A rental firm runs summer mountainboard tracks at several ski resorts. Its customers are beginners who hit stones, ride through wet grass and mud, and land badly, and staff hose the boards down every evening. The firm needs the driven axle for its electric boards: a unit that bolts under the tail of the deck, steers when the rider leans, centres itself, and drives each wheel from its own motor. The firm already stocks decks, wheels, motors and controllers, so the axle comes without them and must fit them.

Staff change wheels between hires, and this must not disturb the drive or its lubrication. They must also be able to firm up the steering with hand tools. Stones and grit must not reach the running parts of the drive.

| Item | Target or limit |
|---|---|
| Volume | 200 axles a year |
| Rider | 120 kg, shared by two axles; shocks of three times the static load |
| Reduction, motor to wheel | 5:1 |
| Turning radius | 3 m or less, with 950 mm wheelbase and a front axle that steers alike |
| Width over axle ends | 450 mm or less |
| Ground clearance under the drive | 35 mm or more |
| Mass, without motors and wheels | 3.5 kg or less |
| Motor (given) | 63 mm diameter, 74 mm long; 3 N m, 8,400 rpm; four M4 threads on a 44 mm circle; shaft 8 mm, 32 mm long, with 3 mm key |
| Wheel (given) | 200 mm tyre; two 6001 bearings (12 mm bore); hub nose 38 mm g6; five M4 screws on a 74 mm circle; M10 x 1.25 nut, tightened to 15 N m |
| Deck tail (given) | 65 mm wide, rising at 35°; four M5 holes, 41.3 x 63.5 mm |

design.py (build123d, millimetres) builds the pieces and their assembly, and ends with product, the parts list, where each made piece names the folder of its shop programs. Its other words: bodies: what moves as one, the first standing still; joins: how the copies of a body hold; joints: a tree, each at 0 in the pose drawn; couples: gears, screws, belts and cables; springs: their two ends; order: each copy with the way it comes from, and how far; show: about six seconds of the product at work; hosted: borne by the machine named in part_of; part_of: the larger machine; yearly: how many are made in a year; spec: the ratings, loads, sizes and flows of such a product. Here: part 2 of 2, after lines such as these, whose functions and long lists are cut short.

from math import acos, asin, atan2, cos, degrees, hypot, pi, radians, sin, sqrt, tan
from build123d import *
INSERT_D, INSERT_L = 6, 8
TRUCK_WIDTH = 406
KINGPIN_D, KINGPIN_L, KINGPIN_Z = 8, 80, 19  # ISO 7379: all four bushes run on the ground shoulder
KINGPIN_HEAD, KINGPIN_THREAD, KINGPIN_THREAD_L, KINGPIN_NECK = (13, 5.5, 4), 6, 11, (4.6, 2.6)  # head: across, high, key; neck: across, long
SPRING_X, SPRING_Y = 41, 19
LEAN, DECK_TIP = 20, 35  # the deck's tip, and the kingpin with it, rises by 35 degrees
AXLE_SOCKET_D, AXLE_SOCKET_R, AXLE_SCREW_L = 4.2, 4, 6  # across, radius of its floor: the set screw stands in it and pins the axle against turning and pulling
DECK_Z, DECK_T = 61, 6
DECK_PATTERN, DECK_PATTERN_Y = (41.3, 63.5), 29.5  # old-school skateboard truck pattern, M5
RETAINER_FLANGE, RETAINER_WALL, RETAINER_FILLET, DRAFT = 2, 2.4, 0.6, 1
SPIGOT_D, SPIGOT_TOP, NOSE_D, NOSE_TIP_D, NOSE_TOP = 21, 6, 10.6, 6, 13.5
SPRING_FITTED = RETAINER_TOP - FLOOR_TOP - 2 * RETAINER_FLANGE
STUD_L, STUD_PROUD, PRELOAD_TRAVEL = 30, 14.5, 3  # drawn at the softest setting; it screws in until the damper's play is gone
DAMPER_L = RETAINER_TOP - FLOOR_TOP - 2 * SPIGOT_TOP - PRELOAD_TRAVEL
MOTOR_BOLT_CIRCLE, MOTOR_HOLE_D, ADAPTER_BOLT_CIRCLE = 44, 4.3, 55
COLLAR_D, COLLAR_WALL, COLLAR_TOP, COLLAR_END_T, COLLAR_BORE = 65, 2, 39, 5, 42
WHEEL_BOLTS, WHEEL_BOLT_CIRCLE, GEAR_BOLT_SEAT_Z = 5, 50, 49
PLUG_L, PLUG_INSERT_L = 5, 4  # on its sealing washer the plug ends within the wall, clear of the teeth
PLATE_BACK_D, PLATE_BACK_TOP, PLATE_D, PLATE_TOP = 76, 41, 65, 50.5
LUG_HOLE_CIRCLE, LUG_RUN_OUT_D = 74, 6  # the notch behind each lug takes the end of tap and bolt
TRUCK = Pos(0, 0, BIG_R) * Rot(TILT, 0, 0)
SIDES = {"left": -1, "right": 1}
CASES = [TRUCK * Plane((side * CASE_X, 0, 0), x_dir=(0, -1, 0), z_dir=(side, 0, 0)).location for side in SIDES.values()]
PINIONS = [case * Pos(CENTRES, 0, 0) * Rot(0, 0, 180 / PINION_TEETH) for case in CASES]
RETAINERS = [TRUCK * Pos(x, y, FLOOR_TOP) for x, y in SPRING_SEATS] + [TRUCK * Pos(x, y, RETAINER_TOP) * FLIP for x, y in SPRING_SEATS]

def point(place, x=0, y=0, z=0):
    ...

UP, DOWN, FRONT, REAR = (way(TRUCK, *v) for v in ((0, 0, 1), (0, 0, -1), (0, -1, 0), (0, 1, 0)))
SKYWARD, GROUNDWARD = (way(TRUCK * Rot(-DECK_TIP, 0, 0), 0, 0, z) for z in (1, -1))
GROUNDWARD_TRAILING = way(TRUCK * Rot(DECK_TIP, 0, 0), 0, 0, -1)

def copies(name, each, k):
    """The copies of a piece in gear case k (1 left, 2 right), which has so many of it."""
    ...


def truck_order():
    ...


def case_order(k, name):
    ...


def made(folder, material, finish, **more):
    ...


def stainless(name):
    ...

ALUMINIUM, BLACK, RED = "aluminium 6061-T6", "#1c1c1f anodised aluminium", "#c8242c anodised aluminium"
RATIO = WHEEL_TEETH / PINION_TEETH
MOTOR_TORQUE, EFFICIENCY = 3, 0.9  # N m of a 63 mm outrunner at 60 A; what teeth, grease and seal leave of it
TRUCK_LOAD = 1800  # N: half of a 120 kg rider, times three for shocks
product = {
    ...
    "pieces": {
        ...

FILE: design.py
        "Spring retainer": made("spring_retainer", "PA6", "black plastic"),
        "Thrust cup": made("thrust_cup", "alloy steel 42CrMo4", "#5e5a50 phosphated steel"),
        "Damper": made("damper", "TPU", "black rubber"),
        "Baseplate": made("baseplate", ALUMINIUM, BLACK),
        "Hanger hub": made("hanger_hub", ALUMINIUM, BLACK),
        "Motor adapter": made("motor_adapter", ALUMINIUM, BLACK),
        "Pinion": made("pinion", "case-hardening steel 16MnCr5", "blackened steel"),
        "Wheel gear": made("wheel_gear", "alloy steel 42CrMo4", "blackened steel"),
        "Lid left": made("lid_left", "acetal (POM)", "#e8302c plastic"),
        "Lid right": made("lid_right", "acetal (POM)", "#e8302c plastic"),
        "Face plate": made("face_plate", "stainless steel 304", "stainless steel"),
        "Wheel plate": made("wheel_plate", ALUMINIUM, BLACK),
        "Axle spacer": made("axle_spacer", "brass C360", "brass"),
        "Kingpin": stainless(f"shoulder screw {KINGPIN_D} x {KINGPIN_L}, M{KINGPIN_THREAD}, ISO 7379, A2-70") | {
            "material": "stainless steel 304", "grams": 39,
            "threads": [{"male": True, "d": KINGPIN_THREAD, "pitch": 1, "from": [0, 0, -KINGPIN_L - KINGPIN_NECK[1]], "to": [0, 0, -KINGPIN_L - KINGPIN_THREAD_L]}]},
        "Kingpin washer": stainless("ISO7089 M8"),
        "Nut washer": stainless("ISO7089 M6"),
        "Kingpin nut": stainless("ISO7040 M6"),
        "Kingpin bush": {"bought": "flanged plain bush 8 x 10 x 5.5, flange 15, plastic", "material": "filled pa6 with solid lubricant", "finish": "black plastic", "grams": 0.37},
        "Axle set screw": stainless(f"ISO4026 M4x{AXLE_SCREW_L}"),
        "Retainer insert": {"bought": f"INSERT M5x{INSERT_L}"},
        "Retainer screw": stainless("ISO10642 M5x12"),
        "Preload stud": stainless(f"ISO4026 M5x{STUD_L}"),
        "Preload nut": stainless("ISO7040 M5"),
        "Hub bolt": stainless("ISO4762 M4x12"),
        "Hub set screw": {"bought": "ISO4026 M5x8"},
        "Adapter bolt": stainless("ISO4762 M3x16"),
        "Adapter washer": stainless("ISO7089 M3"),
        "Adapter nut": stainless("ISO4032 M3"),
        "Pinion set screw": {"bought": "ISO4026 M4x4"},
        "Shim ring": {"bought": "shim ring 12 x 18 x 0.5, steel, DIN 988", "material": "steel strip, cold rolled", "finish": "steel", "grams": 0.555},
        "Lid bolt": stainless("ISO4762 M2.5x25"),
        "Plug insert": {"bought": f"INSERT M5x{PLUG_INSERT_L}"},
        "Plug washer": {"bought": "NYLON M5", "finish": "black plastic"},
        "Grease plug": stainless(f"ISO7380 M5x{PLUG_L}"),
        "V-ring": {"bought": "V-ring seal VA-65, NBR", "material": "rubber NBR", "finish": "black rubber", "grams": 6},
        "Gear bolt": stainless("ISO4762 M4x16"),
    },
    "bodies": {
        "hanger": ["Hanger-1"],
        "bracket": ["Deck bracket-1", "Kingpin-1", "Kingpin nut-1", "Kingpin washer-1", "Kingpin washer-2", "Nut washer-1", "Kingpin bush-3", "Kingpin bush-4",
                    *[f"{piece}-{k}" for piece in ("Spring retainer", "Retainer insert") for k in (3, 4)],
                    *[f"{piece}-{k}" for piece in ("Thrust cup", "Preload stud", "Preload nut") for k in (1, 2)]],
        **{f"pinion {name}": [f"Pinion-{k}", *copies("Pinion set screw", 2, k)] for k, name in enumerate(SIDES, 1)},
        **{f"wheel {name}": [f"Wheel gear-{k}", f"Wheel plate-{k}", f"V-ring-{k}", *copies("Gear bolt", WHEEL_BOLTS, k)] for k, name in enumerate(SIDES, 1)},
    },
    # All set screws, the hub, adapter and gear bolts, and the preload studs in their cups and inserts take threadlocker.
    "joins": [
        *[[f"Axle-{k}", "Hanger-1", "glue"] for k in (1, 2)],  # retaining compound
        *[[f"Kingpin bush-{k}", "Hanger-1" if k < 3 else "Deck bracket-1", "press"] for k in (1, 2, 3, 4)],
        *[[f"Retainer insert-{k}", f"Spring retainer-{k}", "press"] for k in (1, 2, 3, 4)],  # knurled, set in hot
        *[[f"Plug insert-{k}", f"Lid {name}-1", "press"] for k, name in enumerate(SIDES, 1)],  # knurled, set in hot
        *[[f"V-ring-{k}", f"Wheel gear-{k}", "press"] for k in (1, 2)],  # stretched from 58 onto the greased collar
    ],
    # The cases hold no bearings: each pinion is overhung on its motor's shaft, and each wheel gear runs on its wheel's two 6001 bearings.
    # Motors and wheels, with those shafts and bearings, belong to the board.
    # The lean ends on the squeezed damper, as on all spring trucks; a harder blow closes the coils at 25 degrees, on seats that metal backs.
    # The cases' swing, the motors' slide and the springs' preload are set once and locked by their screws, and are no joints here
    "joints": [
        {"name": "steer", "type": "hinge", "on": "hanger", "moves": "bracket", "at": point(TRUCK, 0, SPRING_Y, KINGPIN_Z), "axis": REAR, "range": [-LEAN, LEAN]},
        *[{"name": f"motor {name}", "type": "hinge", "on": "hanger", "moves": f"pinion {name}", "at": point(place), "axis": [1, 0, 0], "hosted": True} for name, place in zip(SIDES, PINIONS)],
        *[{"name": f"wheel {name}", "type": "hinge", "on": "hanger", "moves": f"wheel {name}", "at": point(case, z=COLLAR_TOP + 1), "axis": [1, 0, 0], "hosted": True} for name, case in zip(SIDES, CASES)],
    ],
    "couples": [{"follows": f"wheel {name}", "drive": f"motor {name}", "ratio": -1 / RATIO, "between": [f"Wheel gear-{k}", f"Pinion-{k}"]} for k, name in enumerate(SIDES, 1)],
    # A damper only presses, once its play is taken up: on the side that rises, its upper retainer lifts off it
    "springs": [{"copy": f"{piece}-{k}", "from": ["hanger", point(RETAINERS[k - 1], z=seat)], "to": ["bracket", point(RETAINERS[k - 1], z=seat + length)]}
                for piece, seat, length in (("Spring", RETAINER_FLANGE, SPRING_FITTED), ("Damper", SPIGOT_TOP, DAMPER_L)) for k in (1, 2)],
    "order": truck_order() + case_order(1, "left") + case_order(2, "right"),
    "show": [
        {"move": {"motor left": -900, "motor right": -900}, "seconds": 1.5, "steady": True},
        {"move": {"steer": LEAN, "motor left": -2100, "motor right": -1600}, "seconds": 1.5, "steady": True},
        {"move": {"steer": -LEAN, "motor left": -2900, "motor right": -2900}, "seconds": 2, "steady": True},
        {"move": {"steer": 0, "motor left": -3600, "motor right": -3600}, "seconds": 1.2, "steady": True},
    ],
    "spec": {
        "grams": 3000,
        "size": [TRUCK_WIDTH, None, None],
        "mates": [["Motor adapter-1", f"PCD {MOTOR_BOLT_CIRCLE}"], ["Wheel plate-1", f"PCD {LUG_HOLE_CIRCLE}"], ["Axle-1", "M10x1.25"]],
        "work": [{"drive": f"motor {name}", "by": "motor", "out": f"wheel {name}", "travel": 360 / RATIO, "newtons": 1000 * EFFICIENCY * MOTOR_TORQUE * RATIO, "rated": 1000 * MOTOR_TORQUE} for name in SIDES],
        "loads": [*[{"on": "Deck bracket-1", "newtons": TRUCK_LOAD, "way": down, "at": point(TRUCK, 0, DECK_PATTERN_Y, DECK_Z)} for down in (GROUNDWARD, GROUNDWARD_TRAILING)],
                  *[{"joint": f"wheel {name}", "newton_metres": MOTOR_TORQUE * RATIO} for name in SIDES],
                  *[{"on": f"Axle-{k}", "newtons": TRUCK_LOAD / 2, "way": SKYWARD, "at": point(case, z=PLATE_TOP + 10)} for k, case in enumerate(CASES, 1)]],
    },
}
